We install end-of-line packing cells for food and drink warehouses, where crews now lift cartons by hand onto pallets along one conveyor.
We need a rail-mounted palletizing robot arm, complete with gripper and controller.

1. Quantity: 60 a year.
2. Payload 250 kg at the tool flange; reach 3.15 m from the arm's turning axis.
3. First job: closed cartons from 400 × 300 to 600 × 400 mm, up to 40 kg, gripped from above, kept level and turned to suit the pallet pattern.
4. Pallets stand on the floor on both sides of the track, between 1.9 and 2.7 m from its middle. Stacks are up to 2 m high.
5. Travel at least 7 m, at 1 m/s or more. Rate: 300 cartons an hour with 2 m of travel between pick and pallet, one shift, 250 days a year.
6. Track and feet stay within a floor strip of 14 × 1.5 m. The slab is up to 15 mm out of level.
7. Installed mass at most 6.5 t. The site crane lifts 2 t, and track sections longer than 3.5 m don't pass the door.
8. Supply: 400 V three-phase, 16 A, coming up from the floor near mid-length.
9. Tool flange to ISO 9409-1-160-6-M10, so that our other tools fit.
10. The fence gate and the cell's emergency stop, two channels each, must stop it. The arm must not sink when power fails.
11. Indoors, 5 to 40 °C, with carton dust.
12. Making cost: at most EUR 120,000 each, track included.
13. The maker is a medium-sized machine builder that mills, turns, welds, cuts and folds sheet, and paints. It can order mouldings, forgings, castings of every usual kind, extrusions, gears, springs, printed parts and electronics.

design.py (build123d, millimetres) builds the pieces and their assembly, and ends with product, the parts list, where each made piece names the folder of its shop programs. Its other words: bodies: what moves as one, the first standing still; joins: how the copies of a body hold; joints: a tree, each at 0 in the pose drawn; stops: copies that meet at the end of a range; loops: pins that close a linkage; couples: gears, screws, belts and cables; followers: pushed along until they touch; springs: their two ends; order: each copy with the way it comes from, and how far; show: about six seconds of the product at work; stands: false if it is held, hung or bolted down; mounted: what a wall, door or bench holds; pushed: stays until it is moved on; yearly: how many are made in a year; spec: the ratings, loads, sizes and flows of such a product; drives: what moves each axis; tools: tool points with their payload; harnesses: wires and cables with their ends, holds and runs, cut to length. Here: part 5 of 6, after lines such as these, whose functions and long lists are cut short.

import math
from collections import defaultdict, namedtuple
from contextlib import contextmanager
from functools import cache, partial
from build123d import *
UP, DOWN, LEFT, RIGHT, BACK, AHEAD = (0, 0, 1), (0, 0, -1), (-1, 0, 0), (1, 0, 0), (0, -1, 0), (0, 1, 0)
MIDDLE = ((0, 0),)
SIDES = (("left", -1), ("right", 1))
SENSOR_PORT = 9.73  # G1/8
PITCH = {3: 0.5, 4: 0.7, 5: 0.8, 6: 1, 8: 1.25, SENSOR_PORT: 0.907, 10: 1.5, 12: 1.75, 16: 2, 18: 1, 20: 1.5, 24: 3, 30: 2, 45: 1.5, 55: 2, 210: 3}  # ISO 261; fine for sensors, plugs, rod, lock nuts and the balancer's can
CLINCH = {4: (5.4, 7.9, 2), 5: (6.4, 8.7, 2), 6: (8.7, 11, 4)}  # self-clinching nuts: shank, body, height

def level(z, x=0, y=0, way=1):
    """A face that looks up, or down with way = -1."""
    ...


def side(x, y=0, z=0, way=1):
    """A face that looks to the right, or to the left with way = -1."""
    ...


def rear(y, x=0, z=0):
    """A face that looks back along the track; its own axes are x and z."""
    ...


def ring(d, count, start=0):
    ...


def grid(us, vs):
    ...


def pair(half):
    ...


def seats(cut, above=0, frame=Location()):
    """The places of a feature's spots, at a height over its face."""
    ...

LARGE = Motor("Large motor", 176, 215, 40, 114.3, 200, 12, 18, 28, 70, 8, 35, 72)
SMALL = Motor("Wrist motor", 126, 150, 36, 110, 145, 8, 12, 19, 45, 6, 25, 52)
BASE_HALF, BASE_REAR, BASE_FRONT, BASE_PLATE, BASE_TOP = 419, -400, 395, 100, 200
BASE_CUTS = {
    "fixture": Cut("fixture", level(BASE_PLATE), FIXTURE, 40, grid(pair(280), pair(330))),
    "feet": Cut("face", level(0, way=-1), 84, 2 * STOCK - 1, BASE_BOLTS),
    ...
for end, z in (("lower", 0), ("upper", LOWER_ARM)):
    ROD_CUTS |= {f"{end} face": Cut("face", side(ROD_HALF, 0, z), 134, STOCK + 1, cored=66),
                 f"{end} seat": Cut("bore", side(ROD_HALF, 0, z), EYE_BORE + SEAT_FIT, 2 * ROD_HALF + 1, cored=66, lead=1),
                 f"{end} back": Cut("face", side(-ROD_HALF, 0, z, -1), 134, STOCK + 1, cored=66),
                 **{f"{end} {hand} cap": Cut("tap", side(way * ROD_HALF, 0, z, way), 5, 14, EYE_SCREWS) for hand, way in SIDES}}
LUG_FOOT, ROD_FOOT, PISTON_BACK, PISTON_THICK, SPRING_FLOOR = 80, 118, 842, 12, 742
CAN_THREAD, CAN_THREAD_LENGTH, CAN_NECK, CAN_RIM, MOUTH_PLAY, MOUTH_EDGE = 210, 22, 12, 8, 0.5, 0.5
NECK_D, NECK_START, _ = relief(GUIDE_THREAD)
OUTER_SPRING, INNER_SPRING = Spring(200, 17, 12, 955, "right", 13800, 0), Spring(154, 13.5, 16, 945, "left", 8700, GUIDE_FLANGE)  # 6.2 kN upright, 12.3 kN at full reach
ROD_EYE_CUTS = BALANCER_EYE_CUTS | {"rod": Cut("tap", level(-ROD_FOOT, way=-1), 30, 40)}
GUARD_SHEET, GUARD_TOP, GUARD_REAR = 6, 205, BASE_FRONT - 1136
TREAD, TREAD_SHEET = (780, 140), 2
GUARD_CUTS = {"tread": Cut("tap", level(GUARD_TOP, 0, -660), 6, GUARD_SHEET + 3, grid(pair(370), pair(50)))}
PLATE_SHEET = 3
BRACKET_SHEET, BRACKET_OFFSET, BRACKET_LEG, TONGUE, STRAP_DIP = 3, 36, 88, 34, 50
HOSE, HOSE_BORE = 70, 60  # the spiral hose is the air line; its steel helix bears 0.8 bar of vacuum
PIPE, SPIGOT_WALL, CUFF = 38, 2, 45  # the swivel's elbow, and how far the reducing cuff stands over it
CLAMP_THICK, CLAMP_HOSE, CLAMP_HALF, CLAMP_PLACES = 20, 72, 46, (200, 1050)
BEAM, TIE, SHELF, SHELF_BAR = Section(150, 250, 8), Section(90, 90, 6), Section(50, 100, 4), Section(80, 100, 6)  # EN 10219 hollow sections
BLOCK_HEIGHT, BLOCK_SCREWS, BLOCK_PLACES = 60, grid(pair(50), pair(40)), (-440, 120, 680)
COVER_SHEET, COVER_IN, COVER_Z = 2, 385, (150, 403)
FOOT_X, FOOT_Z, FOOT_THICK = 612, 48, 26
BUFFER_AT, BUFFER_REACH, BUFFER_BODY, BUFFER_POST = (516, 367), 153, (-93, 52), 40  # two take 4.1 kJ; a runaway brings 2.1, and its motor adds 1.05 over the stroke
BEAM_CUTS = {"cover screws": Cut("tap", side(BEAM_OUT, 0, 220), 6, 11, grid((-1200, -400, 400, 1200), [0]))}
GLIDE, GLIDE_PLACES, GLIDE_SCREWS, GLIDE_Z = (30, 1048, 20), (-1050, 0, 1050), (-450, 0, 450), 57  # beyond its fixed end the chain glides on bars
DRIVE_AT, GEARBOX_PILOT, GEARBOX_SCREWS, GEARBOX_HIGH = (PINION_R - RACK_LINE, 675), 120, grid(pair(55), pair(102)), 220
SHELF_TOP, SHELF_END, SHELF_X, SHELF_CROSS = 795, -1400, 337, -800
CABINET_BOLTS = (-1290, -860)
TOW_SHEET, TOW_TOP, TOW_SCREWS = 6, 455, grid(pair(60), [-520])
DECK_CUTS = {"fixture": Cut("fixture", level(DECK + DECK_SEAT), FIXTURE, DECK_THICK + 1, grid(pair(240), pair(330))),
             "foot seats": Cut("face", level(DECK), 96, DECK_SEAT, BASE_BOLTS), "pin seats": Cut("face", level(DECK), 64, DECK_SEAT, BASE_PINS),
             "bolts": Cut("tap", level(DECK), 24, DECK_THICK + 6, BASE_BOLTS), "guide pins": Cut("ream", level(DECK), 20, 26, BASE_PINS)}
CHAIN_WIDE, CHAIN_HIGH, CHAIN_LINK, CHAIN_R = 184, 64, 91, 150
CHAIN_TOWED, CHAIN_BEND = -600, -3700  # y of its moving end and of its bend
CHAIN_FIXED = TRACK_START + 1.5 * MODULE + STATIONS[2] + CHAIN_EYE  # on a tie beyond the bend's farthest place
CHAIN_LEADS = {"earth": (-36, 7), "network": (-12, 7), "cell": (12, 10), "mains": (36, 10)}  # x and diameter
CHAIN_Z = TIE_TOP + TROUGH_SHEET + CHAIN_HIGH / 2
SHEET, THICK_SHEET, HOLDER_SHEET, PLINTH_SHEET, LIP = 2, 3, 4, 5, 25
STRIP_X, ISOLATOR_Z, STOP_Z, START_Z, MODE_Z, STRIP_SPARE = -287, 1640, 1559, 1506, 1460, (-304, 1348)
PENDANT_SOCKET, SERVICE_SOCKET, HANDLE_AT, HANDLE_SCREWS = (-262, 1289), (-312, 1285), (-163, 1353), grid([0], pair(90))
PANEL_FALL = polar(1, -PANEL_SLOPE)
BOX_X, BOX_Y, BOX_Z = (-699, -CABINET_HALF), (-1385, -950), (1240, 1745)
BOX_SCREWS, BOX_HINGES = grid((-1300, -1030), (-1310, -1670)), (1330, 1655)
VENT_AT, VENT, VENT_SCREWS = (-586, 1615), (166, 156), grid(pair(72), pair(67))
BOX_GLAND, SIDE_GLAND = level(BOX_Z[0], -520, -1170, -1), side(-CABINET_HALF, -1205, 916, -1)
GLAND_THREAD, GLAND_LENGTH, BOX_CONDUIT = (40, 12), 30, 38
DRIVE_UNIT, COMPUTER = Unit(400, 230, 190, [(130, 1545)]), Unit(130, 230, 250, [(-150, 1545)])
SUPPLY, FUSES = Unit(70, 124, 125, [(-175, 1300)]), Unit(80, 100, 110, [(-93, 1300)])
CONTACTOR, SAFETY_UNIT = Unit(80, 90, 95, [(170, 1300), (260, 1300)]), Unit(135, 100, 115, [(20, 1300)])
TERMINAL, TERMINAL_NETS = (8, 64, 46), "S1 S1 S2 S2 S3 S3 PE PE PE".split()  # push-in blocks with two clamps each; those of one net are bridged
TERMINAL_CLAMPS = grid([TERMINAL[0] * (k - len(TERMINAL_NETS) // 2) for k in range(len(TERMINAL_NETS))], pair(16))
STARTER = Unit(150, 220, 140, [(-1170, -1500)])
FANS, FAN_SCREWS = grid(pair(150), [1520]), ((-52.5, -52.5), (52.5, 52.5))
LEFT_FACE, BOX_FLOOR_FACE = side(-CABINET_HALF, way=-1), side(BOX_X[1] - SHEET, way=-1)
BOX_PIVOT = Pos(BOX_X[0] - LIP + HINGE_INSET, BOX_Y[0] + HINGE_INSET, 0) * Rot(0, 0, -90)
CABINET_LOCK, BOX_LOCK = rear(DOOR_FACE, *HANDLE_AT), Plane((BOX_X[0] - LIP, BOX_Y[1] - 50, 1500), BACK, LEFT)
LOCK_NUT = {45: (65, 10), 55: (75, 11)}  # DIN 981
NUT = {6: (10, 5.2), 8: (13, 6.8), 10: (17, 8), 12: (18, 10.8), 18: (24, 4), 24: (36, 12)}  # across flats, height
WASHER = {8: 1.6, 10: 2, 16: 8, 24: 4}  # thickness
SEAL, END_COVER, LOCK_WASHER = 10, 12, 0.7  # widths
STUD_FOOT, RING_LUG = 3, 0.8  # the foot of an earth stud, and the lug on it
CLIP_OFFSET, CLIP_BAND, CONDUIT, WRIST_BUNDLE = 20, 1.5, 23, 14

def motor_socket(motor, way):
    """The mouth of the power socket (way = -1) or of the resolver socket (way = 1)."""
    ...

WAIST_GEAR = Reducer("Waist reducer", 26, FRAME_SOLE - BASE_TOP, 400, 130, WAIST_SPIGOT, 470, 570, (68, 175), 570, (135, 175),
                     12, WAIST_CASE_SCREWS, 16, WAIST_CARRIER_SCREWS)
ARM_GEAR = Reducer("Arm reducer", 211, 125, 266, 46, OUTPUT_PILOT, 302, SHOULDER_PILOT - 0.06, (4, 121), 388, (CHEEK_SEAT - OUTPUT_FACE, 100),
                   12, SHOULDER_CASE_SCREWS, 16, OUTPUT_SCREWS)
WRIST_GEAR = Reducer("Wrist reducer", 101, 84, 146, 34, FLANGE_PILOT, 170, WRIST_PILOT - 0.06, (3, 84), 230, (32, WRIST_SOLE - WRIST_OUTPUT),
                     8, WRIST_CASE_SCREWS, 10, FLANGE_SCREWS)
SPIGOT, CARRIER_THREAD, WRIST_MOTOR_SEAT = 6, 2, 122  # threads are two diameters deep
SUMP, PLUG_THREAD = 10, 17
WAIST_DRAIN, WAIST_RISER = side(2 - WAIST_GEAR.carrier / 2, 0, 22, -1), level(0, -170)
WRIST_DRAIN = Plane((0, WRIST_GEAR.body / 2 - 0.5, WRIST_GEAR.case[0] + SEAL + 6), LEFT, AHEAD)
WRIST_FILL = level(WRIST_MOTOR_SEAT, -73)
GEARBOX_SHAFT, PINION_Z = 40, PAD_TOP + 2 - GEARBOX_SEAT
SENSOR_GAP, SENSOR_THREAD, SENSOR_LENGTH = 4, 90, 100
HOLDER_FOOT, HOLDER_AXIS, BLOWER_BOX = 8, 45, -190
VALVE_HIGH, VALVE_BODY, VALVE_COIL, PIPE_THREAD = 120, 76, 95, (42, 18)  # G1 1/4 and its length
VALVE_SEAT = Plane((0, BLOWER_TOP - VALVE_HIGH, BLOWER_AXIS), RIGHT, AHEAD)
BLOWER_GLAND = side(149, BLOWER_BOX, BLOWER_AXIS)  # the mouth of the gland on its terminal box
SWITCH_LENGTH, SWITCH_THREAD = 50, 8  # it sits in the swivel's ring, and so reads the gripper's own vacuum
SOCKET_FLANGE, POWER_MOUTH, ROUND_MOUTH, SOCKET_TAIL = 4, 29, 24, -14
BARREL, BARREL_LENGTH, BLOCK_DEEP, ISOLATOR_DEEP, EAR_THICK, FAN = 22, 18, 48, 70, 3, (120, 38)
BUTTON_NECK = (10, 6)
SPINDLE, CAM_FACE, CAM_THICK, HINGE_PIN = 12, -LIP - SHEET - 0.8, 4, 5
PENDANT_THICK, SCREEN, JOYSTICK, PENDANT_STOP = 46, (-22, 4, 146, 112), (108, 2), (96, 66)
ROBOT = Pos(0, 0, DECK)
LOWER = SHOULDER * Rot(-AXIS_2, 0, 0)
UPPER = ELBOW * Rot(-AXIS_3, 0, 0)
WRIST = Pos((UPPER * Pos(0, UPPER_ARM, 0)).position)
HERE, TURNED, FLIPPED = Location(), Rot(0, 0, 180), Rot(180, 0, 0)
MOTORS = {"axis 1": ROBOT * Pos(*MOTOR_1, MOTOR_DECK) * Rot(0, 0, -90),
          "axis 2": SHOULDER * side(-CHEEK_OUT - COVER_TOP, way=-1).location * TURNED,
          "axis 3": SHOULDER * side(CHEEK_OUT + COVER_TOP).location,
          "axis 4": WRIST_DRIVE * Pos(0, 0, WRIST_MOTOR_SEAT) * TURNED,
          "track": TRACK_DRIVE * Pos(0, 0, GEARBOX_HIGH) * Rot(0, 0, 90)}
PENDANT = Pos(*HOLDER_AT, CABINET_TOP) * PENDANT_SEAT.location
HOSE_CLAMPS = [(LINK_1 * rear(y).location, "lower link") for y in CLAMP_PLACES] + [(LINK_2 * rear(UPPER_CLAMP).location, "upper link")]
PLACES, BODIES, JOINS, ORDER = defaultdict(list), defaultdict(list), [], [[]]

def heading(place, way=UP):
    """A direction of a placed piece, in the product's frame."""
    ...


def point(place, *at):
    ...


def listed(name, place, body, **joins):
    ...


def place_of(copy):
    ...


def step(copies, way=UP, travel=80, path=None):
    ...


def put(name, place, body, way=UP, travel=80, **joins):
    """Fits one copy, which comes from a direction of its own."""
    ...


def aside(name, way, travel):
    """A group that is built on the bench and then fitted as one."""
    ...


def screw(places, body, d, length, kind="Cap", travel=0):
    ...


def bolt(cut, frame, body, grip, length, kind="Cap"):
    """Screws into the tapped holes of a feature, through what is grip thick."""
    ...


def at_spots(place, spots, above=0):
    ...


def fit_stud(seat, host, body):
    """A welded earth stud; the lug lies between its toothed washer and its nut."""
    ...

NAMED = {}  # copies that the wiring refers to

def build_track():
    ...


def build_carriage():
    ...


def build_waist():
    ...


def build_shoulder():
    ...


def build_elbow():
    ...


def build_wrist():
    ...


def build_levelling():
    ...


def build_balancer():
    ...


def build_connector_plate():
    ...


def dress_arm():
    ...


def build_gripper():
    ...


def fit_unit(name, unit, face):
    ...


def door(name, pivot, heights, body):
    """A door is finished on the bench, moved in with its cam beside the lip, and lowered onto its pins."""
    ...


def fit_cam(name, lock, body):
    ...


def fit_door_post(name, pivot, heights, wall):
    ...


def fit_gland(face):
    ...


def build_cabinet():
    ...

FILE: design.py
def build_box():
    on, vent = "carriage", rear(BOX_Y[0], *VENT_AT).location
    with aside("auxiliary box", LEFT, 80):
        shell = put("Box shell", HERE, on)
        fit_door_post("box earth", BOX_PIVOT, BOX_HINGES, shell)
        put("Louvre", vent, on)
        screw(at_spots(vent * FLIPPED, VENT_SCREWS, SHEET), on, 4, 10)
        put("Box top", HERE, on, weld=shell)
        NAMED["box floor earth"] = fit_stud(Pos(-600, -1060, BOX_Z[0] + SHEET), put("Box bottom", HERE, on, DOWN, weld=shell), on)
        fit_gland(BOX_GLAND)
    screw(at_spots(BOX_FLOOR_FACE.location, BOX_SCREWS), on, 5, 10, "Button")
    fit_unit("Blower starter", STARTER, BOX_FLOOR_FACE)
    with door("Box door", BOX_PIVOT, BOX_HINGES, "box door"):
        step([listed("Box lock", BOX_LOCK.location, "box door"), listed("Lock insert", BOX_LOCK.location, "box latch")], LEFT)
        put("Lock ring", BOX_LOCK.location, "box door", DOWN)
        fit_cam("Box cam", BOX_LOCK, "box latch")


def build():
    middles = build_track()
    build_carriage()
    for turn in (TURNED, HERE):
        step([listed("Track cover", middle * turn, "track") for middle in middles], heading(turn, RIGHT), 200)
        screw([seat for middle in middles for seat in seats(BEAM_CUTS["cover screws"], COVER_SHEET, middle * turn)], "track", 6, 10, "Button")
    with aside("arm", UP, 200):
        for stage in (build_waist, build_shoulder, build_elbow, build_wrist, build_levelling, build_balancer, dress_arm, build_connector_plate):
            stage()
    step([listed("Washer M24", seat, "carriage") for seat in seats(DECK_CUTS["bolts"], BASE_PLATE)], UP, 20)
    bolt(DECK_CUTS["bolts"], HERE, "carriage", BASE_PLATE + WASHER[24], 140)
    with aside("step guard and rib", BACK, 200):
        guard = put("Step guard", ROBOT, "carriage")
        put("Tread rib", ROBOT * GUARD_CUTS["tread"].face.location * Pos(0, 0, -GUARD_SHEET), "carriage", DOWN, weld=guard)
    for hand, _ in SIDES:
        bolt(BASE_CUTS[f"{hand} guard screws"], ROBOT, "carriage", GUARD_SHEET, 20, "Button")
    put("Tread plate", ROBOT * GUARD_CUTS["tread"].face.location, "carriage", travel=20)
    bolt(GUARD_CUTS["tread"], ROBOT, "carriage", TREAD_SHEET, 10, "Button")
    with aside("controller", UP, 200):
        build_cabinet()
    screw(at_spots(level(SHELF_TOP - SHELF.wall, way=-1).location, grid(pair(SHELF_X), [-y for y in CABINET_BOLTS])), "carriage", 10, 20, "Button", 130)
    step([listed("Pendant", PENDANT, "carriage", rests="Pendant holder-1"), listed("Pendant screen", PENDANT, "carriage"),
          listed("Pendant stop", PENDANT * Pos(*PENDANT_STOP, PENDANT_THICK), "carriage")], path=[heading(PENDANT, (0, 0, 12)), heading(PENDANT, (0, 200, 0))])
    build_gripper()


build()


# ---------------------------------------------------------------- wiring
# Rails: 400 V 3 phases, 16 A: chain, isolator, terminal strip, two contactors in series, drive unit; the strip also feeds the power supply and the blower's starter.
#        24 V, 20 A, from the power supply through the fuse module, 12.1 A in all: brakes 3.7, computer 2.9, drive logic 2, valve 0.8, contactor coils 0.6, fans 0.6,
#        pendant 0.5, safety unit 0.5, starter coil 0.3 and measuring board 0.2 (which makes its own 5 V).
# Each clamp takes one wire, 400 V has rows of its own, and every single wire is insulated for 600 V.
# Motors 1 to 3 and the track's (8 to 13 A, 40 A peak) and motor 4 (3 A): the drive unit, through the arm's power cable and the track's power cable.
# In the arm they are single cores only inside the base and through axis 1, in a closed sleeve; from there on each is a sheathed, screened cable.
# Brakes: their 24 V passes a make contact of each contactor, the drive unit's output (RELEASE), and on the brake board the rest contact of each axis's button, the track's too.
# To free an axis by hand its button and the common one are held together; the safety unit reads the common one (ARMED), and stops or won't start while it is closed.
# Resolvers: the measuring board; the track's, and its home sensor, on the computer, which also has the cell's network through the chain.
# The computer works the blower's starter and the vacuum valve, and reads the starter's contact and the vacuum switch.
# Both stop buttons, the enabling device, the track's limit sensor and, through the chain, the fence's gate and the cell's emergency stop reach the safety unit on two channels.
# It takes RUN from the computer, which brakes the axes, and 0.8 s later takes torque off and drops both contactors, which applies all five brakes.
# Two contacts of its own (HALT) pass an emergency stop on to the conveyors.
# It starts again only if both mirror contacts have closed: in automatic by the reset button outside the fence alone, in manual (250 mm/s) by the start button.
# In manual, with the enabling device and the start button held, it overrides the limit sensor, and the computer jogs the carriage only away from the flag.
# Beside the supply's earth, 10 mm2 run from the hall to the track, through the chain to the carriage, and on to the cabinet. The splices' faces are bare.
# The units, both doors, the box and the arm's base have their earth studs; motors and blower have an earth core.
def resolver(axis):
    return f"EXCITE{axis} RETURN{axis} SIN{axis} BIAS COS{axis} BIAS"


def phases(axis):
    return f"U{axis} V{axis} W{axis}"


def motor_nets(axis):
    return f"{phases(axis)} PE BRAKE{axis} 0V"


MAINS, SERIAL_LINK, BRAKE_FEED, BRAKE_OUTPUTS = "L1 L2 L3", "+24V 0V LINE_A LINE_B", "+24V RELEASE 0V ARMED BRAKET -", "BRAKE1 BRAKE2 BRAKE3 BRAKE4 0V 0V 0V 0V"
ARM_POWER = " ".join(f"{phases(axis)} PE" for axis in "1234B") + " +24V RELEASE 0V VALVE 0V PE SENSE GRIPPED ARMED BRAKET"
CELL_LINK = " ".join(f"{name}_{end}" for name in ("GATE", "CELL_STOP", "HALT") for end in ("A1", "A2", "B1", "B2")) + " RESET1 RESET2"
SUPPLY_LINK, SWITCHED = f"{MAINS} PE", "S1 S2 S3"
TRACK_POWER, NETWORK = motor_nets("T"), "NET_TX+ NET_TX- NET_RX+ NET_RX-"
LIMIT_LINK, HOME_LINK = "+24V LIMIT_A 0V LIMIT_B", "+24V 0V HOME"
TRACK_LIMITS = f"{LIMIT_LINK} {HOME_LINK}"
PENDANT_LINK = "+24V 0V TX+ TX- RX+ RX- STOP_A2 STOP_A3 STOP_B2 STOP_B3 ENABLE_A ENABLE_B"
SERVICE_LINK = "LAN_TX+ LAN_TX- LAN_RX+ LAN_RX-"
MOTOR_AMPS = {"1": 8, "2": 10, "3": 13, "4": 3, "T": 8, "B": 3.4}  # without end, at the full load
MOTOR_MM2 = {"1": 2.5, "2": 2.5, "3": 4, "4": 0.75, "T": 2.5, "B": 1}
CORE_COLOURS = "white brown green yellow grey pink blue red black violet orange turquoise".split()


def single(mm2):
    return f"{mm2} mm2 flex 600 V"


def motor_wires(mark, first, last):
    return f"{phases(mark)} PE", first, last, single(MOTOR_MM2[mark]), MOTOR_AMPS[mark]


def end(copy, by, place, out=UP, nets=None, **words):
    """A plug or a row of terminals at a place; nets are those of its pins in turn."""
    return {"on": copy, "by": by, "at": point(place), "out": heading(place, out), "row": heading(place, RIGHT), "nets": nets, **words}


def plug(copy, nets, **words):
    """The plug in a flange socket."""
    big = copy.startswith("Power")
    by = {"by": "heavy-duty 32", "amps": 16} if big else {"by": f"M23 {max(6, len(nets.split()))}"}
    return end(copy, place=place_of(copy) * Pos(0, 0, POWER_MOUTH if big else ROUND_MOUTH), nets=nets, **by, **words)


def tail(copy, nets):
    """The contacts at the back of a flange socket."""
    place, count = place_of(copy) * Pos(0, 0, SOCKET_TAIL), len(nets.split())
    spots = grid(range(-21, 22, 6), (-9, -3, 3, 9)) if copy.startswith("Power") else ring(16, count)
    return end(copy, "screw", place, DOWN, nets, pins={str(k + 1): point(place, *spots[k], 0) for k in range(count)})


def terminals(copy, unit, pitch, along=0, row=0):
    """A row of clamps under a unit; row 1 lies behind row 0."""
    return end(copy, "ferrule", place_of(copy) * Pos(along, -unit.high / 2, unit.deep - 24 - 30 * row), BACK, pitch=pitch)


def clamps(copy, place, out, nets, spots):
    return end(copy, "ferrule", place, out, nets, pins={str(k): point(place, *spot, 0) for k, spot in enumerate(spots, 1)})


def lug(stud, out):
    """A ring lug on an earth stud; out is the way its wire leaves."""
    place = place_of(stud)
    return {"on": stud, "by": "ring M6", "at": point(place, 0, 0, STUD_FOOT + LOCK_WASHER), "out": out, "row": heading(place)}


def header(board, ref, nets):
    return {"board": board, "ref": ref, "nets": nets}


def motor_plugs(axis, motor, number, **words):
    place, copy, mark = MOTORS[axis], f"{motor.name} cover-{number}", axis.split()[-1][0].upper()
    return {f"motor {mark}": end(copy, "M23 6", place * motor_socket(motor, -1).location, nets=motor_nets(mark), **words),
            f"resolver {mark}": end(copy, "M17 6", place * motor_socket(motor, 1).location, nets=resolver(mark), **words)}


def tie(bracket, bundle, along=UP):
    """A bundle tied to a bracket: along its leg, along the bar at its end, or along its tongue."""
    at = {UP: (0, BRACKET_OFFSET + BRACKET_SHEET + bundle / 2, BRACKET_LEG - 4), RIGHT: (0, BRACKET_OFFSET + BRACKET_SHEET / 2, BRACKET_LEG + bundle / 2),
          AHEAD: (0, BRACKET_OFFSET + TONGUE - 5, BRACKET_LEG + bundle / 2)}[along]
    return {"tie": bracket, "at": point(place_of(bracket), *at), "along": heading(place_of(bracket), along)}


def covered(cover, *runs):
    return [{"via": via, "cover": cover} for via in runs]


def clip(copy, bore):
    return {"by": copy, "at": point(place_of(copy), 0, CLIP_OFFSET, bore / 2 + CLIP_BAND), "along": heading(place_of(copy), RIGHT)}


def harness(name, ends, holds, runs, wires=(), cables=(), **words):
    """wires: (nets, from, to, size, amps); cables: (nets, from, to, kind, amps). Each takes the next free pin of its net."""
    pins = lambda spec: list(enumerate((spec.get("nets") or "* " * 60).split(), 1))
    free = {key: pins(spec) for key, spec in ends.items()}

    def pin(key, net):
        found = next(entry for entry in free[key] if entry[1] in (net, "*"))
        free[key].remove(found)
        return str(found[0])

    def colour(net, other):
        return {"PE": "green-yellow", "+24V": "red", "0V": "blue"}.get(net, other)

    def core(net, number, a, b, amps):
        first, amps = pin(a, net), next((load for mark, load in MOTOR_AMPS.items() if net in phases(mark).split()), amps * (net != "PE"))
        size = next((f" {wire[3].split()[0]} mm2" for wire in singles if wire[2] == f"{a}.{first}"), " 4 mm2" * (amps > 10))
        return [net, first, pin(b, net), colour(net, CORE_COLOURS[number % 12]) + size, amps]

    singles = [[net, f"{a}.{pin(a, net)}", f"{b}.{pin(b, net)}", f"{size} {colour(net, 'black')}", amps * (net != "PE")] for nets, a, b, size, amps in wires for net in nets.split()]
    free |= {key: pins(spec) for key, spec in ends.items() if spec.get("by") == "strip"}  # there the single wires go on as cores
    return {"name": name, "ends": {key: {word: value for word, value in spec.items() if word != "nets"} for key, spec in ends.items()}, "holds": holds, "runs": runs, "wires": singles,
            "cables": [{"kind": kind, "from": a, "to": b, "cores": [core(net, k, a, b, amps) for k, net in enumerate(nets.split())]} for nets, a, b, kind, amps in cables], **words}


def arm_harness():
    robot, lower, upper, wrist = (partial(point, frame) for frame in (ROBOT, LOWER, UPPER, WRIST))
    centre, left, right = NAMED["frame ties"]
    ends = {"power": tail(NAMED["base power"], ARM_POWER), "brake feed": header("Brake board-1", "J1", BRAKE_FEED), "brakes": header("Brake board-1", "J2", BRAKE_OUTPUTS),
            **{f"board {k}": header("Measuring board-1", f"J{k + 1}", resolver(k)) | {"keyed": "numbered sleeves and stepped lengths"} for k in range(1, 5)},
            **motor_plugs("axis 1", LARGE, 2, exit=DOWN), **motor_plugs("axis 2", LARGE, 3), **motor_plugs("axis 3", LARGE, 4), **motor_plugs("axis 4", SMALL, 1, exit=DOWN),
            "blower": end("Blower-1", "lead", place_of("Blower-1") * BLOWER_GLAND.location, pitch=1),
            "valve": end("Vacuum valve-1", "M12 4", place_of("Vacuum valve-1") * side(VALVE_COIL, 0, VALVE_BODY / 2).location, nets="- - 0V VALVE"),
            "switch": end("Vacuum switch-1", "M12 4", place_of("Vacuum switch-1") * Pos(0, 0, SWITCH_LENGTH), nets="SENSE - - GRIPPED", row=UP, exit=AHEAD, after="Vacuum switch-1"),
            "base earth": lug(NAMED["base earth"], DOWN),
            "sheaths": {"by": "strip", "at": robot(0, 118, 538), "along": AHEAD, "body": "frame",
                        "nets": " ".join(map(motor_nets, "1234")) + f" {phases('B')} PE VALVE 0V SENSE GRIPPED"}}
    holds = {"inlet": {"at": robot(0, -222, 46), "along": AHEAD}, "base": tie(NAMED["base tie"], 28, AHEAD), "waist": tie(centre, 28, AHEAD),
             "hub": {"at": robot(0, 170, 538), "along": AHEAD}, "left": tie(left, 17), "right": tie(right, 15),
             "left fork": {"at": robot(-425, 280, 483), "along": LEFT}, "right fork": {"at": robot(425, 280, 482), "along": RIGHT},
             "waist fork": {"at": robot(-385, 40, 475), "along": [0.4, -0.9, 0]}, "wrist fork": {"at": wrist(-45, 408, -50), "along": [0.6, 0, 0.8]},
             "foot": tie(NAMED["foot tie"], CONDUIT, AHEAD), "elbow": tie(NAMED["elbow tie"], CONDUIT, RIGHT),
             "strap": {"tie": "Cable strap-1", "at": point(place_of("Cable strap-1"), 0, 0, BRACKET_SHEET + CONDUIT / 2 - STRAP_DIP), "along": heading(LOWER)},
             "clip 1": clip("Conduit clip-1", CONDUIT), "clip 2": clip("Conduit clip-2", CONDUIT), "clip 3": clip("Cable clip-1", WRIST_BUNDLE)}
    forks = (("waist fork", 1, 270), ("left fork", 2, 230), ("right fork", 3, 230), ("wrist fork", 4, 135))
    # Each branch behind the connector plate lies in a service loop, so that the plate comes 200 mm off the base with all its plugs in.
    right_loop = [robot(-30, -320, 30), robot(90, -320, 25), robot(120, -280, 25), robot(60, -262, 35)]
    high_loop = [robot(-20, -315, 105), robot(90, -310, 110), robot(115, -270, 100), robot(50, -262, 70)]
    left_loop = [robot(0, -325, 70), robot(-100, -305, 75), robot(-115, -265, 70), robot(-50, -265, 55)]
    runs = [*covered("ties", ["power", 410, *right_loop, "inlet"], ["brake feed", 410, *high_loop, "inlet"], ["brakes", 360, *high_loop, "inlet"]), ["base earth", 390, *left_loop, "inlet"],
            *[[f"board {k}", 405 - 5 * k, *left_loop[1:], "inlet"] for k in range(1, 5)],
            *[[fork, length, f"{plug} {k}"] for fork, k, length in forks for plug in ("motor", "resolver")],
            ["right fork", 440, robot(480, 200, 440), "blower"], ["right fork", 415, robot(480, 200, 510), "valve"], ["wrist fork", 415, wrist(-110, 430, -60), wrist(-190, 380, -240), "switch"],
            *covered("sleeve", ["inlet", 72, "base", 625, robot(0, -50, 80), robot(0, 0, 220), robot(0, -5, 440), "waist", 53, "sheaths"],
                     ["clip 2", 600, wrist(-190, -60, -30), wrist(-190, 60, -115), "clip 3", 300, wrist(-135, 350, -105), "wrist fork"]),
            *covered("ties", ["sheaths", 52, "hub"], ["hub", 445, robot(-120, 275, 495), "left", 45, "left fork"], ["hub", 445, robot(120, 275, 495), "right", 45, "right fork"],
                     ["left fork", 290, robot(-470, 200, 480), "waist fork"]),
            *covered("conduit 17",
                     ["hub", 720, robot(-30, 380, 620), robot(-30, 330, 840), "foot", 870, lower(-10, 40, 640), "strap",
                      850, upper(0, -135, -50), upper(0, -150, 100), upper(0, -50, 205), "elbow", 870, upper(-10, 450, 170), upper(-90, 680, 155), "clip 1", 248, "clip 2"])]
    wires = [*[motor_wires(mark, "power", "sheaths") for mark in "1234B"], ("PE", "power", "base earth", single(2.5), 0),
             ("+24V RELEASE 0V", "power", "brake feed", single(1), 3.7), ("ARMED BRAKET", "power", "brake feed", single(0.5), 0.8),
             *[(f"BRAKE{k} 0V", "brakes", "sheaths", single(0.75), 0.8) for k in range(1, 5)],
             ("VALVE 0V", "power", "sheaths", single(0.5), 0.8), ("SENSE GRIPPED", "power", "sheaths", single(0.5), 0.02)]
    cables = [*[(motor_nets(k), "sheaths", f"motor {k}", f"6x{min(MOTOR_MM2[k], 2.5)} screened 600 V robot cable", 0.8) for k in "1234"],
              (f"{phases('B')} PE", "sheaths", "blower", "4x1 600 V robot cable", 3.4),
              ("VALVE 0V", "sheaths", "valve", "2x0.5 600 V robot cable", 0.8), ("SENSE GRIPPED", "sheaths", "switch", "2x0.5 600 V robot cable", 0.02),
              *[(resolver(k), f"board {k}", f"resolver {k}", "6x0.14 screened 600 V robot cable", 0.03) for k in range(1, 5)]]
    return harness("Arm", ends, holds, runs, wires, cables, after="Valve cuff-1")

def cabinet_harness():
    units = {"drive in": terminals("Drive unit-1", DRIVE_UNIT, 10, 175), "drive out": terminals("Drive unit-1", DRIVE_UNIT, 8, -100), "drive control": terminals("Drive unit-1", DRIVE_UNIT, 5, 60),
             "starter": terminals("Blower starter-1", STARTER, 7), "starter poles": terminals("Blower starter-1", STARTER, 12, row=1),
             "computer": terminals("Computer-1", COMPUTER, 5), "data": terminals("Computer-1", COMPUTER, 4, row=1),
             "supply": terminals("Power supply-1", SUPPLY, 10), "supply poles": terminals("Power supply-1", SUPPLY, 10, row=1),
             "fuses": terminals("Fuse module-1", FUSES, 5), "fuse feed": terminals("Fuse module-1", FUSES, 10, row=1),
             "safety": terminals("Safety unit-1", SAFETY_UNIT, 4), "safety cell": terminals("Safety unit-1", SAFETY_UNIT, 5, row=1),
             **{f"contactor {k}": terminals(f"Contactor-{k}", CONTACTOR, 8) for k in (1, 2)}, **{f"poles {k}": terminals(f"Contactor-{k}", CONTACTOR, 12, row=1) for k in (1, 2)},
             "strip": clamps("Terminal strip-1", place_of("Terminal strip-1") * Pos(0, 0, TERMINAL[2]), UP, " ".join(f"{net} {net}" for net in TERMINAL_NETS), TERMINAL_CLAMPS),
             "isolator": clamps("Isolator-1", place_of("Isolator-1") * Pos(0, 0, -SHEET - ISOLATOR_DEEP), DOWN, "S1 L1 S2 L2 S3 L3", grid((-15, 0, 15), pair(18)))}
    controls = {key: end(NAMED[name], "ferrule", place_of(NAMED[name]) * Pos(0, 0, -SHEET - BLOCK_DEEP), DOWN, pitch=8)
                for key, name in (("stop", "Stop button"), ("start", "Start button"), ("mode", "Mode switch"))}
    sockets = {key: tail(NAMED[key], nets) for key, nets in (("mains", SUPPLY_LINK), ("arm power", ARM_POWER), ("arm signal", SERIAL_LINK), ("track power", TRACK_POWER),
                                                             ("track signal", resolver("T")), ("pendant", PENDANT_LINK), ("service", SERVICE_LINK),
                                                             ("track limits", TRACK_LIMITS), ("network", NETWORK), ("cell", CELL_LINK))}
    fans = {f"fan {k}": end(f"Fan-{k}", "lead", place_of(f"Fan-{k}") * Pos(0, -FAN[0] / 2, -22), BACK) for k in (1, 2)}
    earths = {key: lug(stud, BACK) for key, stud in zip(("earth", "unit earth"), NAMED["floor earths"])} | {"box earth": lug(NAMED["box floor earth"], BACK)}
    holds = {**{key: tie(bracket, bundle, RIGHT) for key, bundle, bracket in zip(("left", "middle", "right"), (32, 32, 25), NAMED["floor ties"])},
             "riser": {"at": [STRIP_X, -1270, 1400], "along": UP}, "rear": {"at": [0, -820, 1250], "along": UP},
             **{key: {"by": f"Conduit gland-{k}", "at": point(face.location, 0, 0, 17), "along": heading(face.location)} for k, key, face in ((1, "side", SIDE_GLAND), (2, "box", BOX_GLAND))},
             "box fork": {"at": point(BOX_GLAND.location, 0, 0, -50), "along": UP}}
    branches = {"riser": {"isolator": 290, "stop": 215, "start": 155, "mode": 120}, "rear": {"fan 1": 285, "fan 2": 285}, "box": {"box fork": 68}, "box fork": {"starter": 430, "starter poles": 430, "box earth": 150},
                "left": {"middle": 182, "pendant": 320, "service": 340, "arm power": 260},
                "middle": {"right": 182, "computer": 385, "data": 395, "supply": 300, "supply poles": 330, "fuses": 280, "fuse feed": 300, "safety": 245, "safety cell": 280, "drive out": 335},
                "right": {"contactor 1": 270, "contactor 2": 280, "poles 1": 305, "poles 2": 315, "strip": 260, "drive in": 360, "drive control": 330,
                          "mains": 285, "track power": 250, "track signal": 260, "earth": 260, "unit earth": 230}}
    runs = covered("ties", *[[hold, length, key] for hold, lengths in branches.items() for key, length in lengths.items()],
                   ["left", 340, [-290, -1210, 1230], "riser"], ["left", 295, [-250, -1230, 1130], "arm signal"],
                   ["left", 460, [-260, -1230, 1130], [-270, -1265, 1060], [-255, -1235, 980], [-300, -1205, 918], "side"],
                   ["right", 305, [235, -1240, 1130], [220, -1265, 1050], "track limits"], ["right", 325, [270, -1240, 1130], [275, -1265, 1050], "network"],
                   ["right", 310, [215, -1245, 1130], [175, -1265, 1050], "cell"], ["middle", 590, [70, -1100, 1110], [40, -900, 1071], [10, -830, 1110], "rear"])
    runs += covered("conduit 29", ["box", 470, [-565, -1220, 1020], [-520, -1230, 895], "side"])
    heavy, medium, light, feed, control = map(single, (4, 2.5, 1.5, 1, 0.5))
    wires = [(MAINS, "mains", "isolator", heavy, 10), ("PE", "mains", "earth", heavy, 0), (SWITCHED, "isolator", "strip", heavy, 10), ("PE", "unit earth", "strip", heavy, 0),
             (SWITCHED, "strip", "poles 1", heavy, 7), ("K1 K2 K3", "poles 1", "poles 2", heavy, 7), ("D1 D2 D3", "poles 2", "drive in", heavy, 7), ("PE", "strip", "drive in", heavy, 0),
             (f"{SWITCHED} PE", "strip", "supply poles", medium, 1), (SWITCHED, "strip", "starter poles", medium, 3.4), ("PE", "strip", "box earth", medium, 0),
             *[motor_wires(k, "drive out", "arm power") for k in "1234"], motor_wires("T", "drive out", "track power"),
             (phases("B"), "starter poles", "arm power", light, 3.4), ("PE PE", "strip", "arm power", medium, 0),
             ("+24V 0V", "supply", "fuse feed", heavy, 12.1), *[("+24V 0V", "fuses", key, feed, amps) for key, amps in (("arm power", 3.7), ("computer", 4.2), ("drive control", 2))],
             ("+24V", "fuses", "contactor 1", feed, 3.7), ("BRAKE_K1", "contactor 1", "contactor 2", feed, 3.7), ("BRAKE_K2", "contactor 2", "drive control", feed, 3.7),
             ("RELEASE", "drive control", "arm power", feed, 3.7), ("BRAKET", "arm power", "track power", control, 0.8), ("0V", "drive control", "track power", control, 0.8),
             ("ARMED", "arm power", "safety", control, 0.02), ("STO_A STO_B", "safety", "drive control", control, 0.1), ("RUN IS_AUTO IS_MANUAL", "safety", "computer", control, 0.02),
             ("MIRROR1", "safety", "contactor 1", control, 0.02), ("MIRROR2", "contactor 1", "contactor 2", control, 0.02), ("MIRROR3", "contactor 2", "safety", control, 0.02),
             (LIMIT_LINK, "safety", "track limits", control, 0.05), (HOME_LINK, "computer", "track limits", control, 0.02),
             *[("+24V 0V", "fuses", key, control, amps) for key, amps in (("safety", 1.1), ("pendant", 0.5), ("fan 1", 0.3), ("fan 2", 0.3))],
             ("STOP_A1 STOP_B1", "safety", "stop", control, 0.05), ("STOP_A2 STOP_B2", "stop", "pendant", control, 0.05),
             ("STOP_A3 STOP_B3 ENABLE_A ENABLE_B", "pendant", "safety", control, 0.05), ("+24V START", "safety", "start", control, 0.05),
             ("+24V AUTO MANUAL", "safety", "mode", control, 0.05), *[(f"COIL{k} 0V", "safety", f"contactor {k}", control, 0.3) for k in (1, 2)],
             ("BLOWER 0V SENSE BLOWING", "computer", "starter", control, 0.3), ("VALVE 0V SENSE GRIPPED", "computer", "arm power", control, 0.8),
             (CELL_LINK, "cell", "safety cell", control, 0.05)]
    data = "4x0.25 screened 600 V cable"
    cables = [(SERIAL_LINK, "data", "arm signal", data, 0.2), (resolver("T"), "data", "track signal", "6x0.14 screened 600 V cable", 0.03), (NETWORK, "data", "network", data, 0.02),
              ("TX+ TX- RX+ RX-", "data", "pendant", data, 0.02), (SERVICE_LINK, "data", "service", data, 0.02), ("BUS_TX+ BUS_TX- BUS_RX+ BUS_RX-", "data", "drive control", data, 0.02)]
    return harness("Cabinet", units | controls | sockets | fans | earths, holds, runs, wires, cables, after="Blower starter-1")


def lead(name, first, last, holds, via, nets, kind, amps, **words):
    """A harness of one cable."""
    return harness(name, {"first": first, "last": last}, holds, [["first", *via, "last"]], cables=[(nets, "first", "last", kind, amps)], **words)


def bond(name, first, last, via, **words):
    """An earth lead."""
    return harness(name, {"first": first, "last": last}, {}, [["first", *via, "last"]], [("PE", "first", "last", "10 mm2 flex", 0)], **words)


def outside_harnesses():
    """The leads on the shelf are laid before the controller is set on it."""
    shelf, motor = NAMED["shelf ties"], motor_plugs("track", LARGE, 1, exit=DOWN)
    early, late = {"after": "Cap screw M24x140-4"}, {"after": "@controller"}
    towed = {key: end("Chain upper run-1", "lead", Pos(x, CHAIN_TOWED, TOW_TOP + CHAIN_HIGH / 2), AHEAD, pitch=0.5) for key, (x, _) in CHAIN_LEADS.items()}
    fixed = {key: end("Chain lower run-1", "lead", Pos(x, CHAIN_FIXED, CHAIN_Z), AHEAD, pitch=0.5) for key, (x, _) in CHAIN_LEADS.items()}
    hall = {key: {"by": "open", "at": [x, 1720, 20] if key != "earth" else [-340, 1820, 20], "out": BACK, "pitch": 0.5} for key, (x, _) in CHAIN_LEADS.items()}
    sensors = {key: end(f"{key.capitalize()} sensor-1", "M12 4", place_of(f"{key.capitalize()} sensor-1") * Pos(0, 0, SENSOR_LENGTH), nets=nets, row=AHEAD, exit=LEFT, keyed="marked sleeves")
               for key, nets in (("limit", LIMIT_LINK), ("home", "+24V - 0V HOME"))}
    mains, cell, network, chained = "4x2.5 600 V chain cable", "16x0.5 chain cable", "4x0.34 screened chain cable", {"after": "Chain upper run-1"}
    return [
        lead("Measuring link", tail(NAMED["base signal"], SERIAL_LINK), header("Measuring board-1", "J1", SERIAL_LINK), {}, [125],
             SERIAL_LINK, "4x0.25 screened cable", 0.2, after=NAMED["base signal"]),
        lead("Arm power cable", plug(NAMED["arm power"], ARM_POWER, exit=(0, *PANEL_FALL), **late), plug(NAMED["base power"], ARM_POWER), {"shelf": tie(shelf[0], 25, RIGHT)},
             [600, [-240, -1130, 835], "shelf", 330], ARM_POWER, "30x2.5 screened 600 V cable", 3.7, **early),
        lead("Arm signal cable", plug(NAMED["arm signal"], SERIAL_LINK, keyed="serial insert", **late), plug(NAMED["base signal"], SERIAL_LINK), {"shelf": tie(shelf[1], 7, RIGHT)},
             [705, [-160, -1330, 815], [-110, -1080, 820], "shelf", 325], SERIAL_LINK, "4x0.5 screened cable", 0.2, **early),
        lead("Network cable", towed["network"], plug(NAMED["network"], NETWORK, keyed="data insert", **late), {"shelf": tie(shelf[4], 7, RIGHT)},
             [670, [10, -470, 600], [50, -620, 770], "shelf", 685, [120, -1100, 825], [275, -1270, 800]], NETWORK, network, 0.02, **early),
        lead("Mains feed", fixed["mains"], hall["mains"], {}, [800, [36, 1305, 135]], SUPPLY_LINK, mains, 10, **chained),
        lead("Cell safety feed", fixed["cell"], hall["cell"], {}, [800, [12, 1305, 135]], CELL_LINK, cell, 0.05, **chained),
        lead("Cell safety cable", towed["cell"], plug(NAMED["cell"], CELL_LINK, **late), {"shelf": tie(shelf[5], 10, RIGHT)},
             [705, [45, -470, 600], [150, -620, 765], "shelf", 645, [185, -1100, 825], [165, -1270, 800]], CELL_LINK, cell, 0.05, **early),
        lead("Network feed", fixed["network"], hall["network"], {}, [800, [-12, 1305, 135]], NETWORK, network, 0.02, **chained),
        bond("Hall earth", hall["earth"], lug(NAMED["track earths"][1], AHEAD), [210], **chained),
        bond("Track earth", fixed["earth"], lug(NAMED["track earths"][0], BACK), [820, [-36, 1230, 135], [-130, 1340, 70]], **chained),
        bond("Carriage earth", towed["earth"], lug(NAMED["carriage earths"][0], RIGHT), [360], **chained),
        bond("Cabinet earth", lug(NAMED["carriage earths"][1], UP), lug(NAMED["outer earth"], AHEAD), [360], **late),
        harness("Track cables", {"power": plug(NAMED["track power"], TRACK_POWER, **late), "signal": plug(NAMED["track signal"], resolver("T"), keyed="signal insert", **late),
                                 "limits": plug(NAMED["track limits"], TRACK_LIMITS, keyed="sensor insert", **late), **motor, **sensors},
                {"shelf": tie(shelf[2], 19, RIGHT), "carriage": tie(NAMED["carriage tie"], 19, RIGHT)},
                [["power", 735, [180, -1330, 812], [165, -1080, 815], "shelf"], ["signal", 710, [240, -1330, 812], [200, -1080, 815], "shelf"],
                 *covered("ties", ["shelf", 1475, [140, -600, 750], [80, -390, 560], [-40, 100, 480], "carriage"]), ["carriage", 440, "motor T"], ["carriage", 465, "resolver T"],
                 ["limits", 620, [212, -1270, 800], [180, -1080, 815], "shelf"], ["carriage", 520, "home"], ["carriage", 540, "limit"]],
                cables=[(TRACK_POWER, "power", "motor T", "6x2.5 screened 600 V cable", 0.8), (resolver("T"), "signal", "resolver T", "6x0.14 screened cable", 0.03),
                        (LIMIT_LINK, "limits", "limit", "4x0.25 cable", 0.05), (HOME_LINK, "limits", "home", "3x0.25 cable", 0.02)], **early),
        lead("Mains cable", towed["mains"], plug(NAMED["mains"], SUPPLY_LINK, keyed="mains insert", **late), {"shelf": tie(shelf[3], 10, RIGHT)},
             [740, [80, -470, 600], [220, -620, 760], "shelf", 700, [285, -1080, 820], [300, -1330, 812]], SUPPLY_LINK, mains, 10, **early),
        lead("Pendant lead", plug(NAMED["pendant"], PENDANT_LINK), end("Pendant-1", "lead", PENDANT * side(-129.4, -10, 22, -1).location, pitch=0.5), {"clip": clip("Lead clip-1", 8)},
             [1080, [-200, -1520, 1225], [-77, -1470, 1179], [170, -1440, 1250], [345, -1435, 1275], [390, -1330, 1370], [380, -1275, 1500], "clip",
              1400, [375, -1435, 1500], [300, -1440, 1360], [147, -1440, 1286], [-20, -1435, 1440], [-141, -1425, 1715], [-225, -1230, 1800]],
             PENDANT_LINK, "12x0.25 screened red cable", 0.5),
        *[harness(f"{case.capitalize()} door earth", {"wall": lug(NAMED[f"{case} earth"], DOWN), "door": lug(NAMED[f"{case} door earth"], DOWN)}, {},
                  [["wall", 260, "door"]], [("PE", "wall", "door", "4 mm2 flex", 0)], after=f"@{case} door and latch") for case in ("cabinet", "box")]]


def vacuum_hose():
    holds = {f"clamp {k + 1}": {"by": f"Hose clamp-{2 * k + 1}", "at": point(place, CLAMP_HOSE, 0, 0), "along": heading(place)} for k, (place, _) in enumerate(HOSE_CLAMPS)}
    holds["holder"] = {"by": "Hose holder-1", "at": point(place_of("Hose holder-1"), 0, 0, HOLDER_AXIS), "along": heading(place_of("Hose holder-1"), AHEAD)}
    ends = {"blower": end("Vacuum valve-1", "fitting", place_of("Valve cuff-1")), "gripper": end("Hose spigot-1", "fitting", place_of("Hose cuff-1") * Pos(0, 0, CUFF), drawn="Hose cuff-1")}
    via = ["blower", 508, "clamp 1", 862, [500, -490, 2330], "clamp 2", 1690, [465, -750, 2870], [480, -570, 3030], [440, -210, 3090], [310, 200, 3060], "clamp 3",
           625, [270, 760, 3125], [300, 950, 3210], "holder",
           1405, [115, 1285, 3270], [40, 1445, 3240], [60, 1615, 3190], [210, 1690, 3130], [335, 1570, 3085], [330, 1380, 3040], [285, 1250, 2920], "gripper"]
    hose = {"kind": f"white corrugated PU spiral vacuum hose with steel helix, bore {HOSE_BORE}, for 0.8 bar of vacuum", "d": HOSE, "from": "blower", "to": "gripper"}
    return harness("Vacuum hose", ends, holds, [via]) | {"cables": [hose]}


HARNESSES = [arm_harness(), cabinet_harness(), *outside_harnesses(), vacuum_hose()]


# ---------------------------------------------------------------- what each piece is
IVORY, GREY, DARK, BLACK = "#e4dfc8 paint", "#c9c9c2 paint", "#2b2c2e paint", "black plastic"


def made(material, finish, names):
    return {name: {"folder": name.lower().replace(" ", "_"), "material": material, "finish": finish} for name in names.split(", ")}


def bought(what, finish="steel", material="steel", grams=None, threads=None):
    words = {"bought": what, "finish": finish, "material": material, "grams": grams, "threads": threads}
    return {word: value for word, value in words.items() if value}


def threads(d, start, end, spots=MIDDLE, male=False, pitch=None):
    return [{"male": male, "d": d, "pitch": pitch or PITCH[d], "from": [u, v, start], "to": [u, v, end]} for u, v in spots]


def port_thread(face, d, depth, pitch):
    return {"male": False, "d": d, "pitch": pitch, "from": point(face.location), "to": point(face.location, 0, 0, -depth)}


def motor_pieces(motor, what, grams):
    parts = {"case": (IVORY, "aluminium", 0.18), "stator": ("copper", "steel", 0.4), "rotor": ("steel", "steel", 0.25), "brake": ("blackened steel", "steel", 0.1),
             "resolver": ("steel", "steel", 0.012), "cover": (IVORY, "aluminium", 0.034), "bearing": ("steel", "steel", 0.012)}
    return {f"{motor.name} {part}": bought(what, finish, material, round(share * grams)) for part, (finish, material, share) in parts.items()}


def reducer_pieces(unit, rated, finish, *more):
    what = f"cycloidal reducer {unit.ratio}:1, {rated} N m, with main bearings"
    pieces = {f"{unit.name} {part}": bought(what, "black rubber", "rubber NBR") if "seal" in part else bought(what, finish if part in ("case", "carrier") else "steel")
              for part in ("case", "carrier", "disc", "bearing", "seal", *more)}
    if unit is not ARM_GEAR:
        pieces[f"{unit.name} carrier"]["threads"] = threads(unit.screw, 0, CARRIER_THREAD * unit.screw, unit.spots)
    return pieces


GEARBOX = "planetary gearbox 20:1, 480 N m, with slide flange for a rack drive and splined shaft DIN 5480 W 40 x 2 x 18"
CHAIN = "ready-harnessed energy chain 150 x 44 inside, R150, with end brackets, a mains cable 4 x 2.5 mm2, a safety cable 16 x 0.5 mm2, a network cable and an earth lead of 10 mm2"
HINGE = "concealed weld-on lift-off hinge with stop"
HANDLE = "quarter-turn door handle with detent, cam and brass inserts"
BOX_LATCH = "quarter-turn enclosure lock with detent and cam"
PENDANT_UNIT = "teach pendant 24 V with touch screen, joystick, enabling device and emergency stop"
BARREL_THREAD = threads(BARREL, 0, -BARREL_LENGTH, male=True, pitch=1)
SPINDLE_THREAD = threads(5, CAM_FACE - CAM_THICK + 0.3, CAM_FACE + 10)
PIECES = {
    **made("ductile iron", IVORY, "Base, Frame, Gear cover, Lower arm, Crank, Parallel rod, Upper arm"),
    **made("aluminium A356", IVORY, "Lower link, Upper link, Triangle, Wrist housing"),  # ordered T6 (yield 180 MPa), for which the shop has no step
    **made("cast steel", IVORY, "Head eye, Rod eye, Foot bracket"),
    **made("alloy steel 42CrMo4", IVORY, "Link stud, Stud retainer, Stop pin, Rod pin, Elbow shaft, Wrist shaft"),
    **made("alloy steel 42CrMo4", "steel", "Crank journal, Waist pinion"),
    **made("alloy steel 42CrMo4", "chrome", "Pull rod"),
    **made("steel C45", "blackened steel", "Rod sleeve, Elbow sleeve, Triangle spacer, Wrist sleeve, Spring piston, Tool flange"),
    **made("structural steel S355", IVORY, "Balancer tube, Balancer head, Balancer guide, Step guard, Tread rib, Hose standoff, Blower plate, Tow arm, Arm stop, Crank stop, Stop dog"),
    **made("structural steel S355", IVORY, "Beam, Beam sleeve, Cross tie, Rail pad, Rack pad, Limit flag, Splice block, Splice plate, Buffer post, Beam cap"),
    **made("structural steel S355", IVORY, "Carriage plate, Jack block, Pedestal side, Pedestal end, Pedestal gusset, Deck, Shelf arm, Shelf front, Shelf cap, Shelf bar"),
    **made("structural steel S355", "blackened steel", "Cable tube"),
    **made("structural steel S355", DARK, "Plinth, Pendant holder, Lifting rail"),
    **made("steel DC01", IVORY, "Track cover, Connector plate, Cable strap"),
    **made("steel DC01", "#8d8f86 paint", "Trough, Glide trough"),
    **made("steel DC01", "zinc steel", "Cable bracket, Cable tongue"),
    **made("steel DC01", GREY, "Left wall, Right wall, Cabinet roof, Cabinet floor, Cabinet back, Cabinet door, Mounting plate, Socket panel"),
    **made("steel DC01", "#c6c4b4 paint", "Box shell, Box top, Box bottom, Box door"),
    **made("steel DC01", DARK, "Operator strip, Blanking plate, Tread plate"),
    **made("aluminium 6061-T6", IVORY, "Eye cap"),
    **made("aluminium 6061-T6", DARK, "Tool spacer"),
    **made("aluminium 6061-T6", "black anodised aluminium", "Swivel ring"),
    **made("aluminium 6061-T4", DARK, "Hose spigot"),
    **made("aluminium 5052-H32", DARK, "Swivel stay"),
    **made("aluminium 5052-H32", GREY, "Gripper hood, Gripper end, Suction plate"),
    **made("acetal (POM)", "#ece8da plastic", "Thrust washer, Rod cap, Hose clamp, Spring guide"),
    **made("foam", "black rubber", "Foam pad"),
    **made("rubber NBR", "black rubber", "Gripper gasket"),
    **made("FR4", "green plastic", "Measuring board, Brake board"),
    **{name: {"bought": {"Cap": "ISO4762 ", "Button": "ISO7380 ", "Flat": "ISO10642 ", "Hexagon": "ISO4017 ", "Set": "ISO4026 "}[name.split()[0]] + name.split()[-1]} for name in PLACES if " screw M" in name},
    "Cap screw M24x140": bought("socket cap screw M24 x 140, class 8.8", threads=threads(24, 0, -140, male=True)),
    "Washer M24": bought("hardened washer 25 x 44 x 4"),
    "Washer M8": {"bought": "ISO7089 M8"},
    "Lock washer M6": bought("toothed lock washer M6 for an earth lug, DIN 6798", "zinc steel"),
    "Washer M10": {"bought": "ISO7089 M10"},
    "Washer M16": bought("hardened shaft end washer 17 x 50 x 8"),
    "Shim": bought("laminated peel shim 80 x 100 x 1"),
    "Nut M6": {"bought": "ISO4032 M6"},
    "Nut M8": {"bought": "ISO7040 M8"},
    "Nut M12": {"bought": "ISO4032 M12"},
    "Nut M24": {"bought": "ISO4035 M24"},
    "Weld nut M10": bought("hexagon weld nut M10, DIN 929", threads=threads(10, 0, NUT[10][1])),
    **{f"Clinch nut M{d}": {"bought": f"CLINCH M{d}"} for d in CLINCH},
    "Earth stud": bought("steel earthing weld stud M6 x 12 with a 14 mm contact flange", "copper", threads=threads(6, STUD_FOOT + 12, STUD_FOOT, male=True)),
    "Standoff": {"bought": "STANDOFF M3x12"},
    "Guide pin": {"bought": "ISO2338 20x50"},
    "Diamond pin": bought("hardened diamond locating pin 20 m6 x 50, head 19.88"),
    "Tool dowel": bought("hardened diamond locating pin 10 x 24"),
    "Motor O-ring": {"bought": "ORING 114x2.5"},
    "Wrist O-ring": {"bought": "ORING 110x2.5"},
    "Reducer O-ring": {"bought": "ORING 325x2.5"},
    "Cover O-ring": {"bought": "ORING 400x2.5"},
    "Waist O-ring": {"bought": "ORING 500x2.5"},
    "Flange seal": bought("PTFE-faced rotary seal for a 201 bore, greased", "black rubber", "rubber NBR"),
    "Spacer seal": bought("PTFE-faced rotary seal for a 218 bore, greased", "black rubber", "rubber NBR"),
    **{f"Swivel bearing {part} ring": bought("sealed crossed roller bearing 200 x 226 x 13") for part in ("inner", "outer")},
    "Spiral ring": bought("spiral retaining ring for a 200 shaft", material="spring steel") | {"flexible": True},
    **{f"Lock nut M{d}": bought(f"slotted shaft nut M{d} x {PITCH[d]}, DIN 981", threads=threads(d, 0, high)) for d, (_, high) in LOCK_NUT.items()},
    **{f"Eye bearing {part} ring": bought("sealed spherical roller bearing 50 x 90 x 28") for part in ("inner", "outer")},
    **{f"Hub bearing {part} ring": bought("single-row taper roller bearing, bore 60, outside 110") for part in ("inner", "outer")},
    "Hub seal": bought("rotary shaft seal 80 x 110 x 10", "black rubber", "rubber NBR"),
    "End cover": bought("sealing end cover 110 x 12", "black rubber", "rubber NBR"),
    "Rod bush": bought("plain bush 60 x 70 x 40", "bronze", "bronze"),
    **{name: bought(f"compression spring {spring.outer} x {spring.wire}, free length {spring.free}, {spring.coils} active coils, {spring.hand} hand, 51CrV4, hot-coiled, ground, shot-peened and preset",
                    "blackened steel", "spring steel", spring.grams) for name, spring in (("Outer spring", OUTER_SPRING), ("Inner spring", INNER_SPRING))},
    "Dog bush": bought("hardened spacer bush 17 x 28 x 46"),
    "Oil plug": bought("magnetic screw plug M20 x 1.5 with seal", threads=threads(20, 0, -14, male=True)),
    "Small oil plug": bought("screw plug M10 x 1 with seal, DIN 908", threads=threads(10, 0, -8, male=True, pitch=1)),
    "Drain coupling": bought("self-closing oil drain coupling M20 x 1.5 with seal and cap", "blackened steel", threads=threads(20, 0, -14, male=True)),
    "Hole plug": bought("rubber blanking plug for a 22.5 hole", "black rubber", "rubber EPDM"),
    "Taper plug": bought("taper screw plug M20 x 1.5, DIN 906", "blackened steel", threads=threads(20, 0, -12, male=True)),
    "Jack plug": bought("threaded protection plug M16", "white plastic", "PA6", threads=threads(16, 0, -10, male=True)),
    "Damper": bought("polyurethane stop damper with M10 stud", "black rubber", "rubber", threads=threads(10, 0, -14, male=True)),
    "Tall damper": bought("polyurethane stop damper 80 x 46 x 50, 95 Shore A, with M10 stud", "black rubber", "rubber", threads=threads(10, 0, -14, male=True)),
    "Stop dowel": bought("hardened dowel pin 20 m6 x 80, ISO 8734"),
    "Stop diamond pin": bought("hardened diamond locating pin 20 m6 x 80, head 19.88"),
    "Buffer": bought("hydraulic safety shock absorber for emergency stops, M45 x 1.5, stroke 75, 2040 J", "blackened steel", "steel", 1600, threads(45, *BUFFER_BODY, male=True)),
    "Conduit clip": bought("cushioned P-clip 23 mm for M6", "zinc steel"),
    "Cable clip": bought("cushioned P-clip 14 mm for M6", "zinc steel"),
    "Lead clip": bought("cushioned P-clip 8 mm for M5", "zinc steel"),
    **motor_pieces(LARGE, "AC servo motor 400 V 4.4 kW, 28 N m, 70 N m peak, 4000 rpm at most, with 24 V brake and resolver", 27000),
    **motor_pieces(SMALL, "AC servo motor 400 V 1.5 kW, 6 N m, with 24 V brake and resolver", 9500),
    **reducer_pieces(WAIST_GEAR, 4900, IVORY, "centre gear", "tube seal"),
    **reducer_pieces(ARM_GEAR, 4900, IVORY, "input gear"),
    **reducer_pieces(WRIST_GEAR, 780, IVORY, "input gear"),
    "Track gearbox case": bought(GEARBOX, "aluminium", "aluminium", 12000, threads(LARGE.screw, GEARBOX_HIGH, GEARBOX_HIGH - 24, ring(LARGE.circle, 4, 45))),
    "Track gearbox output": bought(GEARBOX, threads=threads(16, PINION_Z + 2, PINION_Z + 36)),
    "Track gearbox input": bought(GEARBOX),
    "Rack": bought("hardened rack, pitch 15, 40 x 40 x 3150", "blackened steel"),
    "Track pinion": bought("hardened pinion, pitch 15, 32 teeth, splined bore DIN 5480 N 40 x 2 x 18", "blackened steel"),
    "Rail": bought("profile rail size 45, 3150 long"),
    "Short rail": bought("profile rail size 45, 2940 long"),
    "Glide bar": bought("polyethylene glide bar for a chain trough, 30 x 20, with brass inserts M6", BLACK, "HDPE",
                        threads=[{"male": False, "d": 6, "pitch": PITCH[6], "from": [0, y, 0], "to": [-12, y, 0]} for y in GLIDE_SCREWS]),
    "Home sensor": bought("inductive sensor M18 x 1, 24 V, range 8", "zinc steel", "brass", 90, threads(18, 8, SENSOR_THREAD, male=True)),
    "Limit sensor": bought("fail-safe inductive sensor M18 x 1, 24 V, two safety outputs that metal turns off", "zinc steel", "brass", 90, threads(18, 8, SENSOR_THREAD, male=True)),
    "Sensor nut": bought("sensor lock nut M18 x 1", "zinc steel", threads=threads(18, 0, NUT[18][1])),
    "Guide block": bought("flanged ball runner block size 45, 77 kN", threads=threads(12, BLOCK_HEIGHT, BLOCK_HEIGHT - 22, BLOCK_SCREWS)),
    "Levelling foot": bought("levelling foot M24 with floor plate and two anchors", "zinc steel", threads=threads(24, FOOT_Z + FOOT_THICK + 22, 40, male=True)),
    "Chain lower run": bought(CHAIN, BLACK, "PA6-GF30"),
    "Chain upper run": bought(CHAIN, BLACK, "PA6-GF30"),
    "Blower": bought("side channel vacuum blower 400 V 1.5 kW with relief valve, terminal box and cable gland, 80 m3/h at 0.2 bar", "aluminium", "aluminium", 21000,
                     [port_thread(VALVE_SEAT, PIPE_THREAD[0], 22, 2.3)]),
    "Vacuum valve": bought("3/2 solenoid vacuum valve G1 1/4, 24 V 19 W, sucking when off", DARK, "aluminium", 1500, threads(PIPE_THREAD[0], 0, -PIPE_THREAD[1], male=True, pitch=2.3)),
    "Vacuum switch": bought("vacuum switch G1/8, 24 V, with M12 plug", BLACK, "PA6", 60, threads(SENSOR_PORT, 0, -SWITCH_THREAD, male=True)),
    "Spigot grommet": bought("pipe grommet 38 x 44", "black rubber", "rubber NBR"),
    "Hose cuff": bought("screw-on reducing cuff for 60 spiral hose, to 38, with worm-drive clip", "white plastic", "PVC"),
    "Valve cuff": bought("cuff for 60 spiral hose, with worm-drive clip", "white plastic", "PVC"),
    "Edge guard": bought("edge protection strip for 3 mm sheet", "black rubber", "rubber EPDM"),
    "Door seal": bought("self-adhesive foam door seal, 10 wide", "black rubber", "foam"),
    "Conduit gland": bought("conduit gland M40 x 1.5", BLACK, "PA6", threads=threads(GLAND_THREAD[0], 0, -GLAND_THREAD[1], male=True, pitch=1.5)),
    "Gland nut": bought("gland lock nut M40 x 1.5", BLACK, "PA6", threads=threads(GLAND_THREAD[0], -SHEET, -SHEET - 6, pitch=1.5)),
    "Hose holder": bought("hose holder for 70 mm hose", BLACK, "PA6"),
    "Power socket": bought("heavy-duty bulkhead socket, 32 poles and earth, 500 V 16 A", "aluminium", "aluminium", 190),
    "Round socket": bought("M23 flange socket", "zinc steel", "zinc", 70),
    "Socket cap": bought("push-on protective cap for an M23 socket", BLACK, "PVC"),
    "Release button": bought("sealed changeover push button for boards, 28 V 5 A, neck M10 x 0.75", "zinc steel", "PA6", 6, threads(BUTTON_NECK[0], BUTTON_NECK[1], -PLATE_SHEET, male=True, pitch=0.75)),
    "Button boot": bought("sealing boot with nut M10 x 0.75 for a push button", "black rubber", "rubber", threads=threads(BUTTON_NECK[0], 0, 8, pitch=0.75)),
    "Isolator knob": bought("isolator handle with 64 mm plate", BLACK, "PA6", threads=BARREL_THREAD),
    "Isolator": bought("main switch with overcurrent trip, 3 poles, 400 V 16 A", "grey plastic", "PA6", threads=threads(BARREL, -SHEET, -BARREL_LENGTH - 3, pitch=1)),
    "Stop button": bought("emergency stop head 22 mm, twist release", "#c0281e plastic", "PA6", threads=BARREL_THREAD),
    "Stop collar": bought("emergency stop collar 60 mm", "#e8c81e plastic", "PA6"),
    "Start button": bought("push button head 22 mm", "white plastic", "PA6", threads=BARREL_THREAD),
    "Mode switch": bought("key selector head 22 mm", "zinc steel", "zinc", threads=BARREL_THREAD),
    "Contact block": bought("two-channel contact block 24 V 6 A", "grey plastic", "PA6", 45, threads(BARREL, -SHEET, -BARREL_LENGTH - 3, pitch=1)),
    "Handle plate": bought(HANDLE, BLACK, "PA6", threads=threads(5, 0, 11, HANDLE_SCREWS)),
    "Handle": bought(HANDLE, DARK, "zinc", threads=SPINDLE_THREAD),
    "Cabinet cam": bought(HANDLE, "zinc steel"),
    "Hinge arm": bought(HINGE, GREY),
    "Hinge eye": bought(HINGE, GREY),
    "Box lock": bought(BOX_LATCH, DARK, "zinc", threads=BARREL_THREAD),

    "Lock insert": bought(BOX_LATCH, "zinc steel", "zinc", threads=SPINDLE_THREAD),
    "Box cam": bought(BOX_LATCH, "zinc steel"),
    "Lock ring": bought("panel nut M22 x 1", "zinc steel", threads=threads(BARREL, -SHEET, -SHEET - 5, pitch=1)),
    "Louvre": bought("filter louvre", "#d6d5c8 plastic", "ABS", threads=threads(4, 0, 9, VENT_SCREWS)),
    "Fan": bought("fan 120 x 38, 24 V 7 W", BLACK, "PBT-GF30", 300, threads(4, -SHEET, -SHEET - 10, FAN_SCREWS)),
    "Drive unit": bought("five-axis servo drive 400 V, 40 A peak an axis, with rectifier, bleeder, two-channel safe torque off, and brake outputs on a supply terminal of their own", "aluminium", "aluminium", 18000),
    "Computer": bought("robot main and axis computer 24 V 70 W", "zinc steel", "aluminium", 5000),
    "Power supply": bought("three-phase power supply 400 V to 24 V 20 A", "aluminium", "aluminium", 1500),
    "Fuse module": bought("electronic fuse module 24 V, 8 channels of 1 to 6 A, with 0 V terminals", "grey plastic", "PA6", 300),
    "Terminal strip": bought("terminal strip 800 V 32 A: six bridged push-in blocks and three earth blocks, 0.5 to 6 mm2, on a rail", "grey plastic", "PA6", 220),
    "Safety unit": bought("two-channel safety controller 24 V, with six input pairs, delayed outputs, two relay outputs and contactor monitoring", "#e8c81e plastic", "PA6", 700),
    "Contactor": bought("contactor 3 poles 400 V 32 A, coil 24 V, with a mirror contact and a make contact for 6 A DC", "grey plastic", "PA6", 700),
    "Blower starter": bought("motor starter 400 V 4 A with overload relay, coil 24 V", "grey plastic", "PA6", 2200),
    "Pendant": bought(PENDANT_UNIT, "#45484c plastic", "PC-ABS", 900),
    "Pendant screen": bought(PENDANT_UNIT, "#9a9c9e plastic", "glass", 80),
    "Pendant stop": bought(PENDANT_UNIT, "#c0281e plastic", "PA6", 20)}
PIECES["Wrist reducer case"]["threads"] = threads(SMALL.screw, WRIST_MOTOR_SEAT, WRIST_MOTOR_SEAT - 18, ring(SMALL.circle, 4, 45))
PIECES["Wrist reducer case"]["threads"] += [port_thread(WRIST_FILL, 10, 12, 1), port_thread(WRIST_DRAIN, 10, 9.5, 1)]
PIECES["Waist reducer carrier"]["threads"] += [port_thread(WAIST_DRAIN, 20, PLUG_THREAD, PITCH[20])]
PIECES["Rod eye"]["threads"] = threads(30, -ROD_FOOT, ROD_EYE_CUTS["rod"].depth - ROD_FOOT)
PIECES["Balancer tube"]["threads"] = threads(CAN_THREAD, NECK_START, NECK_START - CAN_THREAD_LENGTH)
PIECES["Balancer guide"]["threads"] = threads(CAN_THREAD, SPRING_FLOOR, NECK_START, male=True)
